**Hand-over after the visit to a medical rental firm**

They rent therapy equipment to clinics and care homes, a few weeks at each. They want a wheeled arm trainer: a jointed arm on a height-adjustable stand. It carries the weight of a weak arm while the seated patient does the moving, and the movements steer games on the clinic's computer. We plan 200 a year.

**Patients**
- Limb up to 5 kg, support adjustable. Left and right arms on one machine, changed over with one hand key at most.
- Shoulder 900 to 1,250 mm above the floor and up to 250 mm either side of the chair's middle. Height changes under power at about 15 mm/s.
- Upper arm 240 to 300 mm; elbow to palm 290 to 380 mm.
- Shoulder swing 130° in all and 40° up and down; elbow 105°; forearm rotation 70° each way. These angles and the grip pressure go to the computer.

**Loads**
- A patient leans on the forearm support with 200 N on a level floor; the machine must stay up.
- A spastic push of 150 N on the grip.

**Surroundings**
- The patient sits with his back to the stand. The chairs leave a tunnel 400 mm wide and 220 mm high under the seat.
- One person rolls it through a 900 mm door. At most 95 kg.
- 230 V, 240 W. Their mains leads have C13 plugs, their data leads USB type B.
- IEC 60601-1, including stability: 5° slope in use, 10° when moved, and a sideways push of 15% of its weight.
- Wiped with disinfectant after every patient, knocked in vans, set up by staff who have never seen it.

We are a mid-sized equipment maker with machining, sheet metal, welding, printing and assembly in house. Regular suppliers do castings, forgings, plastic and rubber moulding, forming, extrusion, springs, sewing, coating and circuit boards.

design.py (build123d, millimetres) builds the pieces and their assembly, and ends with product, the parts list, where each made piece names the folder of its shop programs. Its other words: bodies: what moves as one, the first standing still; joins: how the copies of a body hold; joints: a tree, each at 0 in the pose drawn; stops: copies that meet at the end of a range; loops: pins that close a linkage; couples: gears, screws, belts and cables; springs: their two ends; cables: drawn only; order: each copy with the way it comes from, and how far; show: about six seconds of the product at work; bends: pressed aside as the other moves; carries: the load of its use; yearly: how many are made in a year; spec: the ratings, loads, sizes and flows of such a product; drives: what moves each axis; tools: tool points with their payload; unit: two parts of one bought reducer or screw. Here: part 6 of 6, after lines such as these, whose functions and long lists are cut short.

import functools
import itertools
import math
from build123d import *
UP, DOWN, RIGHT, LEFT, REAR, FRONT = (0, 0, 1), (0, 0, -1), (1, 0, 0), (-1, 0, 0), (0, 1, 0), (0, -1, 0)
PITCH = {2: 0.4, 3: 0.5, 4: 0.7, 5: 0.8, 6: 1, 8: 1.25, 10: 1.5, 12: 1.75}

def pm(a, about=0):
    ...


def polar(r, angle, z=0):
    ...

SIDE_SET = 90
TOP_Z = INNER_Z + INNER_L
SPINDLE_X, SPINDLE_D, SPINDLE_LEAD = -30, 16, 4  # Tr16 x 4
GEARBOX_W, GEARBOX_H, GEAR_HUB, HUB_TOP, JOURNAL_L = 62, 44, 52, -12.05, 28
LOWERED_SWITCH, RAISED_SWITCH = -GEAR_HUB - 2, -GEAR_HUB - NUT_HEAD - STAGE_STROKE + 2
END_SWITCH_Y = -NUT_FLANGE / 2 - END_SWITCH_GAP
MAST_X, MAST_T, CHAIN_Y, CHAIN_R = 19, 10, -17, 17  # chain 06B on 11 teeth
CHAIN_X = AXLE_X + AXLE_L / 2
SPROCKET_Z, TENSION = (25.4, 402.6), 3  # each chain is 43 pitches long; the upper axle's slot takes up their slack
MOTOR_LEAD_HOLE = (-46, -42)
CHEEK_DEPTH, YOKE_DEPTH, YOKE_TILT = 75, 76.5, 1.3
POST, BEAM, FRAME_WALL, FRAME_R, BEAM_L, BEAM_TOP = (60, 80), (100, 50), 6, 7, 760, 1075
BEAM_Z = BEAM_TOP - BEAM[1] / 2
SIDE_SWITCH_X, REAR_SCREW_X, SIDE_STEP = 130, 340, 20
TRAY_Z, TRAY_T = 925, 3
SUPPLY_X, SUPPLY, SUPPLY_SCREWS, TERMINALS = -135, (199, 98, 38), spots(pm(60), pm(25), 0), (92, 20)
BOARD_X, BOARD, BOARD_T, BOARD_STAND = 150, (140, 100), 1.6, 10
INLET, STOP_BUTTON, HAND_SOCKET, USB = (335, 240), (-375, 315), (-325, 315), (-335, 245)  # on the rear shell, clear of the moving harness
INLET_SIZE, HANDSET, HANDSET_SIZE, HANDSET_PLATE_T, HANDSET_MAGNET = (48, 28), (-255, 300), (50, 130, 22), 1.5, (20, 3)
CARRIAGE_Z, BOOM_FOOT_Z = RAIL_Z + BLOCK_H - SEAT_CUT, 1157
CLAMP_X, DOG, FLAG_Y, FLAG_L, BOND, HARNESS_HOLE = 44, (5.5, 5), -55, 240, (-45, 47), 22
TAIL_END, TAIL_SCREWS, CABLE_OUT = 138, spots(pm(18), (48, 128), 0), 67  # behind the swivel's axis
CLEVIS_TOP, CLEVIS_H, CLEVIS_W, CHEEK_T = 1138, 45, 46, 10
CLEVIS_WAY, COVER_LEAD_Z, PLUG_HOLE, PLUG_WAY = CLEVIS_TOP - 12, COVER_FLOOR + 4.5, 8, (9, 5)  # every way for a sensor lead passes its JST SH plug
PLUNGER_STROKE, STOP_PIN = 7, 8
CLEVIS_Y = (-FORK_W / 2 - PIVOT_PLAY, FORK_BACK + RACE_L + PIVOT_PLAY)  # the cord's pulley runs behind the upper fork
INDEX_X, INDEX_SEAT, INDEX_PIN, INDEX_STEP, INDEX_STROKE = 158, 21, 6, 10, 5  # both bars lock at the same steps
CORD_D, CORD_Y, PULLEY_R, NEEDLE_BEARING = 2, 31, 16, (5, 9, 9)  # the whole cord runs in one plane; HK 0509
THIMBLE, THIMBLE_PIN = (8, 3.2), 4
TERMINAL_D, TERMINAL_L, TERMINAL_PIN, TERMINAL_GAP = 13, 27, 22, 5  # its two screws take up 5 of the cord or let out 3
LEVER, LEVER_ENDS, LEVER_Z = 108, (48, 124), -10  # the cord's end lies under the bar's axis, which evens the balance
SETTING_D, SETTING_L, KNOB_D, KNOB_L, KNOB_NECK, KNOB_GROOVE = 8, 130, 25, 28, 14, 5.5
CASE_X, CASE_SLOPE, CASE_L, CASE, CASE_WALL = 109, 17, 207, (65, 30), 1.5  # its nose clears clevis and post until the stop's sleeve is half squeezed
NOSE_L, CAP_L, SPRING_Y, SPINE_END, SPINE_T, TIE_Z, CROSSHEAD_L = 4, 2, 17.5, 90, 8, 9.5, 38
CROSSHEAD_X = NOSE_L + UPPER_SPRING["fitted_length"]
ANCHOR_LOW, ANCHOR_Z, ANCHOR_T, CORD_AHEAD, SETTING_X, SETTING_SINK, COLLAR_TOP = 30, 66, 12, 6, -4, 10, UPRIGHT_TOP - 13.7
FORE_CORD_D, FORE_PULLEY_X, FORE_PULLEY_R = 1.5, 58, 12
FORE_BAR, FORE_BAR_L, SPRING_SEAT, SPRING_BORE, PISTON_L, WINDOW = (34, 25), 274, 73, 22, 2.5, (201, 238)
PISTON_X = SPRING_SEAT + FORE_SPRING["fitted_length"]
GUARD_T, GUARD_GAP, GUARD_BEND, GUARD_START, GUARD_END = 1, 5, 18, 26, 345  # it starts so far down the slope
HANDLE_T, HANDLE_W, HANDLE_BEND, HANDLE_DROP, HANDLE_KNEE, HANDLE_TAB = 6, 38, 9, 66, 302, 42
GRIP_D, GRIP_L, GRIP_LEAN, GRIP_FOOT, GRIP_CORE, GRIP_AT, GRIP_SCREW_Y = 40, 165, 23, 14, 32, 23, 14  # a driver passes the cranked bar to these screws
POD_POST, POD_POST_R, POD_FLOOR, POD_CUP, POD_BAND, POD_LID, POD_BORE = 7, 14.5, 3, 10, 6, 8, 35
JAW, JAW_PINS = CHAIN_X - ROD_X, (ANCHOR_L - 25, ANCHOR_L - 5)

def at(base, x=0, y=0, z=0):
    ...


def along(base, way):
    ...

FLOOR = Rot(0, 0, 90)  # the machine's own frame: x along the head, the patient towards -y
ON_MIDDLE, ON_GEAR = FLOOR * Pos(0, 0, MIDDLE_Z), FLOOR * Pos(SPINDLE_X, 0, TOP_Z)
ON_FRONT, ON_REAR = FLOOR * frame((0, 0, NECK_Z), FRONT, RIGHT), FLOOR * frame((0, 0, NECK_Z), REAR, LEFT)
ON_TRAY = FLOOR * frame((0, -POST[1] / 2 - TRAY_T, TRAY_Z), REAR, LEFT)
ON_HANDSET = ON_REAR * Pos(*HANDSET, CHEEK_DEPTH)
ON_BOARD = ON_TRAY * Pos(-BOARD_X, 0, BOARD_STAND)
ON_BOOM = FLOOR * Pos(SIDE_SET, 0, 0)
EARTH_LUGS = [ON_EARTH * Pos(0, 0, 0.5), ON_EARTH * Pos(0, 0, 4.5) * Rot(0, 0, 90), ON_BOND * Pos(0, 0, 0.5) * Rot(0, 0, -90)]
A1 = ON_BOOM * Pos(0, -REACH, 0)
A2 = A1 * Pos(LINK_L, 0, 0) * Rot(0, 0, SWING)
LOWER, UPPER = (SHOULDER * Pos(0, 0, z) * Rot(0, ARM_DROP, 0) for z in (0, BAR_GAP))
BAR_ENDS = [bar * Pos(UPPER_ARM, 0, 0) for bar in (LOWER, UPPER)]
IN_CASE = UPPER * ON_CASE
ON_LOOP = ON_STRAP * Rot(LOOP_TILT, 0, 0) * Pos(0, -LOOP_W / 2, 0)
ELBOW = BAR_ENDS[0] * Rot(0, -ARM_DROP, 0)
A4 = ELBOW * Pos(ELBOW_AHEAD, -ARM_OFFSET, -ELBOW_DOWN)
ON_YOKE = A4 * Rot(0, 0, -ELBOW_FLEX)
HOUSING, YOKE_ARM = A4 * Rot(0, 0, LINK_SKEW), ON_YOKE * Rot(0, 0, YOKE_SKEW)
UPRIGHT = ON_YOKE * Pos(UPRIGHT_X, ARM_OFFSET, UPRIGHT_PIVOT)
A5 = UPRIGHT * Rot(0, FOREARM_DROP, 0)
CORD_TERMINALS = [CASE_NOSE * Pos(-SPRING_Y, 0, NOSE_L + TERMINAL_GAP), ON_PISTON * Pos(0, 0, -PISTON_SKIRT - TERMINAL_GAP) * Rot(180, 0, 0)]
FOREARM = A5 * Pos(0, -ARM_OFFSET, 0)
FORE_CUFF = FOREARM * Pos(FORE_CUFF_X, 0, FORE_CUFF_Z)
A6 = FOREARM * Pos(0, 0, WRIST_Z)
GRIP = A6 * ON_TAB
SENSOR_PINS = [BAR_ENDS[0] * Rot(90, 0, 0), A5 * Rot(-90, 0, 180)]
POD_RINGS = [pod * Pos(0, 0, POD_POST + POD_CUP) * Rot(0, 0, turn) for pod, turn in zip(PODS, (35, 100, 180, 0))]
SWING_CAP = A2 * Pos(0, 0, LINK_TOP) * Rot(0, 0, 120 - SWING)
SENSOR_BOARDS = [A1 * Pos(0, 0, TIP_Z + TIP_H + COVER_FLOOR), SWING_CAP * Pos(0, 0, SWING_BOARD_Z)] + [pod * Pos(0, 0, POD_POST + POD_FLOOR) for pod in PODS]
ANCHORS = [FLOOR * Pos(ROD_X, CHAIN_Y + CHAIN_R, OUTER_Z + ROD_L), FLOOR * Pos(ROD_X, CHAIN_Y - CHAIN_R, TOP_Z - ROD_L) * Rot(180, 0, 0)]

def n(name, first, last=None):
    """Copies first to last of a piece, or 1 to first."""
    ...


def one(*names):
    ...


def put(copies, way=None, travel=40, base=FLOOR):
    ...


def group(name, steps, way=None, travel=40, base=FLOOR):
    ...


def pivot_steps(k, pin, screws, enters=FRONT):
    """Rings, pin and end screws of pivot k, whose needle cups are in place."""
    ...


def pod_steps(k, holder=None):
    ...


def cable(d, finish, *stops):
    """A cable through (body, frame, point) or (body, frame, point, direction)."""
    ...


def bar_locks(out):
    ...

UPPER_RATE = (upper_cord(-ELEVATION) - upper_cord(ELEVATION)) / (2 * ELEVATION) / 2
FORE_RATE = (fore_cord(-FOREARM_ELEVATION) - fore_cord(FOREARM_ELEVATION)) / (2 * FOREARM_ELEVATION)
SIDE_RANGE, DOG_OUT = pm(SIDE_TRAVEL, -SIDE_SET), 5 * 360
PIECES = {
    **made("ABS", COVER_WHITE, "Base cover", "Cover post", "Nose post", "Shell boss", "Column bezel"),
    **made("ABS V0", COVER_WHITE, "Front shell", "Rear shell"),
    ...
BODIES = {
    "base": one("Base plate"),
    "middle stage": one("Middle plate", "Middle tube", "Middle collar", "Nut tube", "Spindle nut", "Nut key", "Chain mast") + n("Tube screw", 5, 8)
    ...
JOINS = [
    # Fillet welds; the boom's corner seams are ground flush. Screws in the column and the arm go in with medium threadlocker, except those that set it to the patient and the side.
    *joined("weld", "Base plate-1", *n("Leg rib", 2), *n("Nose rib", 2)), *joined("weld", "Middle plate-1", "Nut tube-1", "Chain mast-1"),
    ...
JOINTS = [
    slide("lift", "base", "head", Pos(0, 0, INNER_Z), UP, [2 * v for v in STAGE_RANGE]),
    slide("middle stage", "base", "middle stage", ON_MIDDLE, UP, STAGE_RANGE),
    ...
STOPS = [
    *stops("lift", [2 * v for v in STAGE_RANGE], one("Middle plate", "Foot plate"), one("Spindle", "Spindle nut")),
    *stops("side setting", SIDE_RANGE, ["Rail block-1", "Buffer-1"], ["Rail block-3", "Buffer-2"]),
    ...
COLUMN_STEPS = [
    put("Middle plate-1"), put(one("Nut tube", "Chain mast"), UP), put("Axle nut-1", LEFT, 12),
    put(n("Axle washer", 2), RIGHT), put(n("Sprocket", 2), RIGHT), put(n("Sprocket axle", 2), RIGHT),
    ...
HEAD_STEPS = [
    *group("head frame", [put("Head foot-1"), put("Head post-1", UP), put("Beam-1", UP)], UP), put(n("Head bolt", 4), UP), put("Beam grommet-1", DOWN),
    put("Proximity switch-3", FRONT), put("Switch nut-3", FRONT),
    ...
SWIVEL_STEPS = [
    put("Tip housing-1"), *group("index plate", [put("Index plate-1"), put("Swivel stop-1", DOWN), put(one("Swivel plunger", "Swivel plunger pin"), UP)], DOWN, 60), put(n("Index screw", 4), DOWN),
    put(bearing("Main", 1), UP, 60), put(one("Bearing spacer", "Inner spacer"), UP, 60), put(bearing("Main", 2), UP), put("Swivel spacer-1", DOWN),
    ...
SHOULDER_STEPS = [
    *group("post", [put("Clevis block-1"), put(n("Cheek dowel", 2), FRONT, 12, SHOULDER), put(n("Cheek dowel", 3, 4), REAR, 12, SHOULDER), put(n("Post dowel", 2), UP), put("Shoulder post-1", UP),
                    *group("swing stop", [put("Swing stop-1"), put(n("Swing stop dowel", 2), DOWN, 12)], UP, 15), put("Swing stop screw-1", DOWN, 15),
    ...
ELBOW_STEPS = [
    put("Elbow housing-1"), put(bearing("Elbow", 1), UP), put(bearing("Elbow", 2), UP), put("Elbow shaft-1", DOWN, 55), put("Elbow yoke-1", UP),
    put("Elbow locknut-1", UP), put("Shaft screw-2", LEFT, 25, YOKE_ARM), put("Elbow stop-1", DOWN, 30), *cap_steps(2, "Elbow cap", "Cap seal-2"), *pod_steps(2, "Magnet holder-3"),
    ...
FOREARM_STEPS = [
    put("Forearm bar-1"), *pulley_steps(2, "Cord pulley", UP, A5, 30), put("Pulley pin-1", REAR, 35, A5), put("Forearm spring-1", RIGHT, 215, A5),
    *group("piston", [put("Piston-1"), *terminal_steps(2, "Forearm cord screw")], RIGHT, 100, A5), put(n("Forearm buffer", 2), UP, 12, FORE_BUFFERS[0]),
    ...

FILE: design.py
ORDER = [
    put("Base plate-1"), put(one("Leg rib") + n("Nose rib", 2), UP), put("Leg rib-2", UP), *[put([f"Castor-{k}", *n("Castor tyre", 2 * k - 1, 2 * k)], DOWN, 20) for k in range(1, 5)],
    *group("column", COLUMN_STEPS, UP, 100), put(n("Column bolt", 4), UP),
    *group("base cover", [put("Base cover-1"), put(n("Cover post", 2) + ["Nose post-1"], DOWN, 100), put("Column bezel-1", UP)], UP, 620), put(n("Cover screw", 3), DOWN),
    *HEAD_STEPS, *group("swivel", SWIVEL_STEPS, FRONT, 150), put(n("Tail screw", 4), UP), *SHOULDER_STEPS,
    *group("elbow", ELBOW_STEPS, DOWN, 40), put("Foot screw-1", DOWN, 45), put("Foot lock screw-1", LEFT, 20, HOUSING),
    *group("forearm", FOREARM_STEPS, RIGHT, 40, A5), *pivot_steps(5, "Sensor pin-2", ((8, FRONT),), REAR), put("Sensor pin screw-2", RIGHT, 15, SENSOR_PINS[1]), *pod_steps(3),
    *group("upper cuff", [put("Upper cuff-1"), *group("cuff shell", [put("Cuff shell-1"), put("Saddle pad-1", UP, 20, LOWER)], RIGHT, 85, LOWER), put(n("Upper pad", 2), RIGHT, 85, LOWER),
                          put(n("Upper strap", 2) + n("Upper binding", 2), RIGHT, 80, LOWER), put(n("Strap tail", 2), UP, 20, LOWER), put("Strap loop-1", UP, 20, ON_LOOP),
                          *[{"put": [tab], "in_place": "wound"} for tab in n("Loop tab", 2)]], UP, 120, LOWER), put(n("Cuff screw", 2), UP, 18, LOWER),
    *group("forearm cuff", [put("Forearm cuff-1"), put("Forearm pad-1", RIGHT, 125, A5), put(n("Forearm strap", 2) + n("Forearm binding", 2), UP, 30, A5)], UP, 80, A5),
    put(n("Cuff post", 2), REAR, 12, A5), put(n("Cuff post", 3, 4), FRONT, 12, A5), put(n("Cuff post screw", 2), FRONT, 12, A5), put(n("Cuff post screw", 3, 4), REAR, 12, A5),
    *group("front shell", [put("Front shell-1"), put(n("Shell boss", 2), REAR, 90), put("Brush strip-1", DOWN, 10)], FRONT, 100), put(n("Boss screw", 2), REAR), put(n("Neck screw", 2), FRONT),
    *group("rear shell", [put("Rear shell-1"), put(n("Shell spacer", 2), FRONT, 80), put("Brush strip-2", DOWN, 10),
                          put(one("Mains inlet", "Handset socket", "Stop button", "USB socket", "Handset plate"), REAR, 50), put(n("Panel nut", 3), FRONT, 60)], REAR, 100),
    put(n("Rear screw", 2) + n("Neck screw", 3, 4), REAR), *group("handset", [put("Handset-1"), put("Handset magnet-1", FRONT, 10)], REAR),
]

# Electrics
#   230 V, 1.3 A: mains inlet with switch and fuse -> power supply; earth -> its own stud on the tray, and a bonding lead from there to the boom's carriage
#   24 V, 10 A: power supply -> J1; the motor's branch runs through the stop button (J2) to relays K1 and K2 -> gear motor, 8 A (J3), and back through a MOSFET and a shunt
#   The MOSFET ramps the motor up in 0.4 s; a comparator holds its current, also at a stall, to 9.4 A and tells the controller, which then stops the lift
#   5 V, 0.2 A: regulator on the main board -> controller, six angle sensors and the grip's pressure sensor
#   J5 takes the switch that opens with the column raised, in the coil of the up relay K1; J6 the one that opens with it lowered, in the coil of the down relay K2
#   J4 handset, J7 side switch, J8 the motor's Hall counter, J9 USB socket (isolated by 5 kV and 8 mm; the computer feeds its side)
#   Each relay's coil lies in series with the stop button, the handset's stop key, its hold-to-run key and its end switch, so that none of them needs the controller;
#   if a contact welds, the controller sees the key released and opens the MOSFET
#   J10 A1 sensor, J11 A2 sensor, J12 A3 sensor, J13 A4 sensor, each at J1 of its sensor board. The A4 board's J2 takes the lead from A5, and its J3 the lead from A6,
#   whose own J2 takes the grip
#   Plugs of the main board that are alike have the same pins. JST VH: supply 2 ways, stop button 3, motor 4. PH: the 24 V switches. XH: 5 V sensors 3 ways, USB 4, handset 5, forearm 6
PLUGS = {"J1": (60, -26), "J2": (60, -8), "J3": (60, 10), "J4": (-62, 24), "J5": (28, -43), "J6": (14, -43), "J7": (-62, 8), "J8": (-14, -43), "J9": (-62, -24),
         "J10": (-48, 43), "J11": (-26, 43), "J12": (-13, 43), "J13": (16, 44)}
CABLE_GREY, EARTH_GREEN, CORD = "#8c8c8c rubber", "#7aa520 rubber", "dark grey rubber"


def plug(name):
    return [("head", ON_BOARD, (*PLUGS[name], 4), UP), ("head", ON_BOARD, (*PLUGS[name], 16), UP)]


def to_boom_tip(name, x):
    """From the main board in a hanging loop to the carriage, and up the boom; x is the cable's place in the bundle."""
    y = BEAM[0] / 2 + 12 + x
    return [*plug(name), ("head", FLOOR, (BOARD_X - PLUGS[name][0] - 15, 25, 990)), ("head", FLOOR, (60, y, 985 - x), (-1, 0, -0.6)), ("head", FLOOR, (10, y, 860), DOWN),
            ("head", FLOOR, (50, y, 800), RIGHT), ("head", FLOOR, (SIDE_SET + x, y, 860), UP), ("boom", ON_BOOM, (x, y - x, CARRIAGE_Z), UP),
            ("boom", ON_BOOM, (x, 36, CARRIAGE_Z + 30), FRONT), ("boom", ON_BOOM, (x, 16, CARRIAGE_Z + 30), FRONT), ("boom", ON_BOOM, (x, 0, BOOM_FOOT_Z - 3), UP),
            ("boom", ON_BOOM, (x, -20, 1205), (0, -1, 0.55)), ("boom", ON_BOOM, (x, -215, 1306), (0, -1, 0.4))]


def out_of_boom(x, y):
    return [("boom", A1, (x, CABLE_OUT + 25, 1310), FRONT), ("boom", A1, (x, CABLE_OUT + y, 1290), DOWN), ("boom", A1, (x, CABLE_OUT + y, 1258), DOWN)]


def past_shoulder(side):
    """The lower (-1) or upper (1) cable: a loop behind the post for A1 and A2, through the clevis, and a bow in front of the spring case for A3."""
    y, z = CLEVIS_Y[0] + PLUG_WAY[1] / 2, CLEVIS_WAY + side * PLUG_WAY[0] / 4
    return [("boom", A1, (54 + 4 * side, 92, 1189 + 2 * side)), ("shoulder", A2, (-88, 48 + 3 * side, z + 23 + side), (1, 0, -0.6)), *[("shoulder", A2, (x, y, z), RIGHT) for x in pm(CLEVIS_W / 2 + 1)],
            ("shoulder", A2, (66, -56, z - 5), (0.3, -1, -0.1)), ("upper bar", A2, (134 + side, -145, z - 29), (1, 0, -0.45)), ("upper bar", A2, (200 + 4 * side, -90, z - 63))]


def ring_hole(k, body, angle, inward, aside=0):
    """Through a slot of pod k's ring, to or from its board."""
    way, slot = (-1 if inward else 1, 0, 0), POD_RINGS[k] * Rot(0, 0, angle)
    stops_ = [(body, slot, (r, aside, POD_BAND / 2), way) for r in (24, 12)] + [(body, slot, (2, aside, -5), (way[0], 0, way[0]))]
    return stops_ if inward else stops_[::-1]


def from_panel(place, depth):
    return [("head", ON_REAR, (*place, CHEEK_DEPTH - depth), DOWN), ("head", ON_REAR, (*place, CHEEK_DEPTH - depth - 8), DOWN)]


def into(name):
    return [(body, base, point, DOWN) for body, base, point, _ in plug(name)[::-1]]


def down_the_column(name, x, y):
    return [*plug(name), ("head", FLOOR, (BOARD_X - PLUGS[name][0] - 20, 10, 850 + x)), ("head", FLOOR, (45, 54 + y, 770 + x), (-1, 0, -0.4)),
            ("head", FLOOR, (-40, 50 + y, 750 + x), (-1, -0.4, -0.1)),
            ("head", FLOOR, (-56 + x, -10, 735 + x), FRONT), ("head", FLOOR, (MOTOR_LEAD_HOLE[0] + x, MOTOR_LEAD_HOLE[1] + y, 700), DOWN),
            ("head", FLOOR, (MOTOR_LEAD_HOLE[0] + x, MOTOR_LEAD_HOLE[1] + y, TOP_Z - 6), DOWN)]


ON_SUPPLY = ON_TRAY * Pos(-SUPPLY_X, 0, TRAY_T)
WRAP = [("upper bar", UPPER, (PULLEY_R * math.cos(math.radians(a)), CORD_Y, PULLEY_R * math.sin(math.radians(a))), (math.sin(math.radians(a)), 0, -math.cos(math.radians(a)))) for a in (223, 185, 146, 90 + CASE_SLOPE)]
CROSS_PULLEY_X = CROSSHEAD_X + CROSSHEAD_L / 2


def chain(side):
    """Roller chain 06B from the fixed anchor round the lower (-1) or the upper (1) sprocket to the head's anchor."""
    k, z = (side + 1) // 2, SPROCKET_Z[(side + 1) // 2]
    turn = [("middle stage", ON_MIDDLE, (CHAIN_X, CHAIN_Y + y, z + side * h), (0, -h, side * y)) for y, h, _ in (polar(CHAIN_R, a) for a in (0, 90, 180))]
    return cable(6.35, "blackened steel", ("base", ANCHORS[0], (JAW, 0, JAW_PINS[k] + 4 * side), (0, 0, side)), *turn,
                 ("head", ANCHORS[1], (JAW, 0, JAW_PINS[1 - k] - 4 * side), (0, 0, side)))


CABLES = [
    chain(-1), chain(1),
    # balance cords of pre-stretched HMPE braid, on pulleys of 16 diameters or more; both ends are spliced round thimbles, and bear 3.6 and 2.1 kN against pulls of 590 and 350 N
    cable(CORD_D, CORD, ("lever slider", LOWER, (LEVER - 2.9, CORD_Y, LEVER_Z + 2.7)), ("lower bar", LOWER, (LEVER - 8, CORD_Y, LEVER_Z + 6.4)),
          *WRAP, ("upper bar", IN_CASE, (0, SPRING_Y, 0), RIGHT),
          ("crosshead", IN_CASE, (CROSS_PULLEY_X, SPRING_Y, 0), RIGHT), ("crosshead", IN_CASE, (CROSS_PULLEY_X + SPRING_Y, 0, 0), FRONT),
          ("crosshead", IN_CASE, (CROSS_PULLEY_X, -SPRING_Y, 0), LEFT), ("upper bar", CORD_TERMINALS[0], (0, 0, TERMINAL_PIN + THIMBLE[0] / 2), DOWN)),
    cable(FORE_CORD_D, CORD, ("cord anchor", UPRIGHT, (CORD_AHEAD + 2.3, 0, ANCHOR_Z - 3.3)), ("forearm", A5, (FORE_PULLEY_X - 9.8, 0, 5.1), (0.57, 0, -0.82)),
          ("forearm", A5, (FORE_PULLEY_X, 0, 0), RIGHT), ("piston", CORD_TERMINALS[1], (0, 0, TERMINAL_PIN + THIMBLE[0] / 2), DOWN)),
    # sensors; the ties that hold these cables on both sides of each joint are not drawn
    cable(3, CABLE_GREY, *to_boom_tip("J10", 6.5), ("boom", A1, (2, 95, 1328), FRONT), ("boom", A1, (0, 36, 1331), FRONT), ("boom", A1, (0, 22, 1332), FRONT), ("boom", SENSOR_BOARDS[0], (0, 2, 3))),
    cable(3, CABLE_GREY, *to_boom_tip("J11", -6.5), *out_of_boom(0, 3.5), ("boom", A1, (22, 78, 1238), (1, 0.5, 0)),
          ("boom", A1, (130, 153, 1250), (1, 0.5, 0)), ("offset link", A1, (166, 128, 1250), FRONT), ("offset link", A1, (118, 62, 1252), FRONT),  # this loop winds round the hub as A1 turns
          ("offset link", SWING_CAP, (44, 0, 4), LEFT), ("offset link", SWING_CAP, (16, 0, 4.5), LEFT), ("offset link", SWING_CAP, (2, 0, 5), LEFT)),
    cable(4.5, CABLE_GREY, *to_boom_tip("J12", -2.4), *out_of_boom(-2.4, -1), *past_shoulder(-1), ("elbow link", ELBOW, (-58, -36, 80)), *ring_hole(0, "elbow link", 0, True)),
    cable(4.5, CABLE_GREY, *to_boom_tip("J13", 2.4), *out_of_boom(2.4, -1), *past_shoulder(1),
          ("elbow link", ELBOW, (-50, -30, 84)), ("elbow link", ELBOW, (5, -21, 23)), ("elbow link", ELBOW, (15, -19.5, -10)), ("elbow link", ELBOW, (22, 4, -55), DOWN), ("elbow link", A4, (4, 48, 0)),
          *ring_hole(1, "elbow link", 180, True)),
    cable(3, CABLE_GREY, *ring_hole(1, "elbow link", 0, False, -2.8), ("elbow yoke", ON_YOKE, (38, 60, -8)), ("elbow yoke", UPRIGHT, (8, 34, -105), UP), *ring_hole(2, "elbow yoke", 0, True)),

    # This one hangs free from the elbow's pod to the slide, with a bow for A5, and has a second bow behind the slide for the forearm's length.
    cable(4.5, CABLE_GREY, *ring_hole(1, "elbow link", 0, False, 1.6), ("elbow yoke", ON_YOKE, (52, -26, -8)), ("forearm cuff", FOREARM, (42, -20, -92)), ("forearm cuff", FOREARM, (42, 24, -66)),
          ("forearm cuff", FOREARM, (78, 60, -59), RIGHT), ("forearm cuff", FOREARM, (150, 0, -54), RIGHT), ("forearm cuff", FOREARM, (182, 62, -54), REAR), ("hand bar", FOREARM, (204, 84, -56), RIGHT),
          ("hand bar", FOREARM, (224, 58, -62), FRONT), ("hand bar", FOREARM, (226, 8, -59), (0.3, -0.8, -0.5)), ("hand bar", FOREARM, (235, 0, -70.6), (0.535, 0, -0.845)),
          ("hand bar", FOREARM, (253.5, 0, -99.9), (0.535, 0, -0.845)), ("hand bar", FOREARM, (271, 0, -109.5), RIGHT), ("hand bar", FOREARM, (GUARD_END, 0, -109.5), RIGHT), ("hand bar", FOREARM, (415, 0, -111), RIGHT),
          ("hand bar", FOREARM, (452, 0, -78), UP), *ring_hole(3, "hand bar", 180, True)),
    cable(3, CABLE_GREY, *ring_hole(3, "hand bar", 0, False), ("hand bar", FOREARM, (423, 0, 34), LEFT), ("hand bar", FOREARM, (390, 0, 12), (-0.3, 0, -1)), ("grip", A6, (384, 0, -40), DOWN),
          ("grip", A6, (365, 0, 2 - HANDLE_DROP), LEFT), ("grip", A6, (318, 0, 2 - HANDLE_DROP), LEFT), ("grip", GRIP, (21, 0, GRIP_FOOT / 2), LEFT),
          ("grip", GRIP, (7, 0, GRIP_FOOT / 2), LEFT), ("grip", GRIP, (0, 0, 12), UP)),
    # mains, earth and 24 V
    cable(6, "black rubber", *from_panel((INLET[0] - 8, INLET[1]), 32), ("head", ON_SUPPLY, (TERMINALS[0], -24, SUPPLY[2] + 4), DOWN), ("head", ON_SUPPLY, (TERMINALS[0], -24, TERMINALS[1]), DOWN)),
    cable(2.5, EARTH_GREEN, *from_panel((INLET[0] + 10, INLET[1]), 32), ("head", EARTH_LUGS[0], (0, 34, 10), (0, -1, -1)), ("head", EARTH_LUGS[0], (0, 14, 1.7), FRONT)),
    cable(2.5, EARTH_GREEN, ("head", EARTH_LUGS[1], (0, 14, 1.7), REAR), ("head", FLOOR, (-205, 30, 865)), ("head", FLOOR, (-60, 60, 900), RIGHT), ("head", FLOOR, (-15, 62, 840), (0.3, 0, -1)),
          ("head", FLOOR, (35, 66, 792), RIGHT), ("head", FLOOR, (SIDE_SET - 14, 66, 860), UP), ("boom", ON_BOOM, (-14, 62, CARRIAGE_Z), UP), ("boom", ON_BOOM, (-18, 54, CARRIAGE_Z + 16)),
          ("boom", EARTH_LUGS[2], (0, 14, 1.7), FRONT)),
    cable(5, "red rubber", ("head", ON_SUPPLY, (TERMINALS[0], 20, TERMINALS[1]), UP), ("head", ON_SUPPLY, (TERMINALS[0] - 4, 18, SUPPLY[2] + 14)), ("head", FLOOR, (-45, 47, 915), RIGHT), ("head", FLOOR, (45, 47, 905), RIGHT), *into("J1")),
    cable(5, "red rubber", *from_panel(STOP_BUTTON, 42), ("head", ON_BOARD, (-40, 10, 45)), *into("J2")),
    cable(4, "black rubber", *from_panel(HAND_SOCKET, 28), *into("J4")),
    cable(5, "black rubber", ("head", ON_HANDSET, (0, -HANDSET_SIZE[1] / 2, 12), FRONT), ("head", ON_HANDSET, (-25, -190, 30), LEFT), ("head", ON_HANDSET, (-55, -60, 50), REAR),
          ("head", ON_REAR, (*HAND_SOCKET, CHEEK_DEPTH + 18), DOWN), ("head", ON_REAR, (*HAND_SOCKET, CHEEK_DEPTH - 6), DOWN)),
    cable(4, "black rubber", *from_panel(USB, 28), *into("J9")),
    cable(3, "black rubber", ("head", FLOOR, (SIDE_SWITCH_X, FLAG_Y + 23.5, BEAM_Z), REAR), ("head", FLOOR, (SIDE_SWITCH_X, 0, BEAM_Z - 14), DOWN),
          ("head", FLOOR, (SIDE_SWITCH_X, 0, BEAM_Z - 32), DOWN), ("head", ON_BOARD, (-50, 40, 36)), *into("J7")),
    cable(6, "black rubber", *down_the_column("J3", -2.5, 0), ("head", FLOOR, (-48, -GEARBOX_W / 2, TOP_Z - 26), REAR)),
    cable(3, "black rubber", *down_the_column("J8", 0.3, 5), ("head", FLOOR, (-44, -GEARBOX_W / 2, TOP_Z - 16), REAR)),
    *[cable(3, "black rubber", *down_the_column(name, 3.2, y), ("head", FLOOR, (-44, -46 + y, TOP_Z + z + 22)), ("head", FLOOR, (SPINDLE_X, END_SWITCH_Y - 22.5, TOP_Z + z), (0.6, 1, -0.4)))
      for name, y, z in (("J6", 2, LOWERED_SWITCH), ("J5", -2, RAISED_SWITCH))],
]


def lifted(height):
    """The lift's setting, with the sprockets rolling on the chain."""
    return {"lift": height, **dict.fromkeys(("lower sprocket", "upper sprocket"), -round(math.degrees(height / 2 / CHAIN_R)))}


def raised(angle):
    """The shoulder's elevation, with the bars locked one step short."""
    return {"A3 shoulder elevation": angle, "upper arm length": -INDEX_STEP}


product = {
    "name": "Upper-limb rehabilitation trainer",
    "yearly": 200,
    "pieces": PIECES,
    "bodies": BODIES,
    "joins": JOINS,
    "joints": JOINTS,
    "stops": STOPS,
    "loops": [{"between": ["upper inner bar", "elbow link"], "at": at(BAR_ENDS[1]), "axis": along(ELBOW, FRONT)}],
    "couples": [
        {"follows": "spindle", "drive": "lift", "ratio": -180 / SPINDLE_LEAD, "between": one("Spindle", "Spindle nut"), "unit": True},
        {"follows": "middle stage", "drive": "lift", "ratio": 0.5, "cable": True},  # through the two roller chains
        {"follows": "upper bar length", "drive": "upper arm length", "ratio": 1, "between": ["Inner bar-2", "Elbow link-1"]},  # drawn out together by the elbow link to the same index hole
        {"follows": "cord lever", "drive": "upper support", "ratio": -PITCH[SETTING_D] / 360, "between": one("Upper setting screw", "Support knob")},
        {"follows": "cord anchor", "drive": "forearm support", "ratio": -PITCH[8] / 360, "between": one("Cord anchor", "Forearm setting screw")},
        {"follows": "upper spring", "drive": "A3 shoulder elevation", "ratio": UPPER_RATE, "cable": True},
        {"follows": "forearm spring", "drive": "A5 forearm elevation", "ratio": FORE_RATE, "cable": True},  # moving slider or anchor draws crosshead or piston too
    ],
    "bends": [[brush, copy] for brush in n("Brush strip", 2) for copy in one("Boom neck", "Side clamp")],
    "springs": [
        *[{"copy": copy, "from": ["upper bar", at(IN_CASE, NOSE_L, y)], "to": ["crosshead", at(IN_CASE, CROSSHEAD_X, y)]} for copy, y in zip(n("Upper spring", 2), pm(SPRING_Y))],
        {"copy": "Forearm spring-1", "from": ["forearm", at(A5, SPRING_SEAT)], "to": ["piston", at(A5, PISTON_X)]},
    ],
    # The spindle bears twice the head's load: 5 N m on Tr16 x 4 at 35% gives 2750 N, so 1375 N at the head.
    "drives": [{"joint": "lift", "by": one("Gear motor", "Gear motor output"), "rated": 1200, "peak": 1700, "speed": 15, "brake": True}],
    "tools": [{"on": "Forearm cuff-1", "at": at(FORE_CUFF), "payload_kg": 5}],
    "cables": CABLES,
    "order": ORDER,
    "show": [
        {"move": {**lifted(90), "wrist lock": PLUNGER_STROKE, "swivel lock": PLUNGER_STROKE, "side clamp": DOG_OUT, **bar_locks(INDEX_STROKE)}, "seconds": 1},
        {"move": {"side setting": 4 * SIDE_STEP, "A1 boom swivel": -45, "A2 shoulder swing": 25, "upper arm length": -INDEX_STEP}, "seconds": 1},
        {"move": {"side clamp": 0, **bar_locks(0), **raised(35), "A4 elbow": -30, "A5 forearm elevation": 25, "A6 forearm rotation": 70}, "seconds": 1.3},
        {"move": {"A2 shoulder swing": -25, **raised(-25), "A4 elbow": 55, "A5 forearm elevation": 10, "A6 forearm rotation": -70}, "seconds": 1.5},
        {"move": {"A1 boom swivel": 0, "A2 shoulder swing": 0, **raised(0), "A4 elbow": 0, "A5 forearm elevation": 0, "A6 forearm rotation": 0, **lifted(0)}, "seconds": 1.5},
    ],
    "carries": [{"on": one("Cradle"), "newtons": 200}],  # a patient leaning on the forearm cuff, in any pose
    "spec": {"grams": 73000, "volts": 230, "watts": 240,
             "loads": [{"on": "Grip core-1", "newtons": 150, "way": along(A6, RIGHT), "at": at(GRIP, z=GRIP_L / 2)}],  # a spastic push on the grip
             "flows": [{"of": "air", "bar": 0.5, "in": at(GRIP, GRIP_CORE / 2 - 1.5, 0, 50), "out": at(GRIP, z=36), "bore": 2}]},  # from the squeezed sleeve to its sensor
}
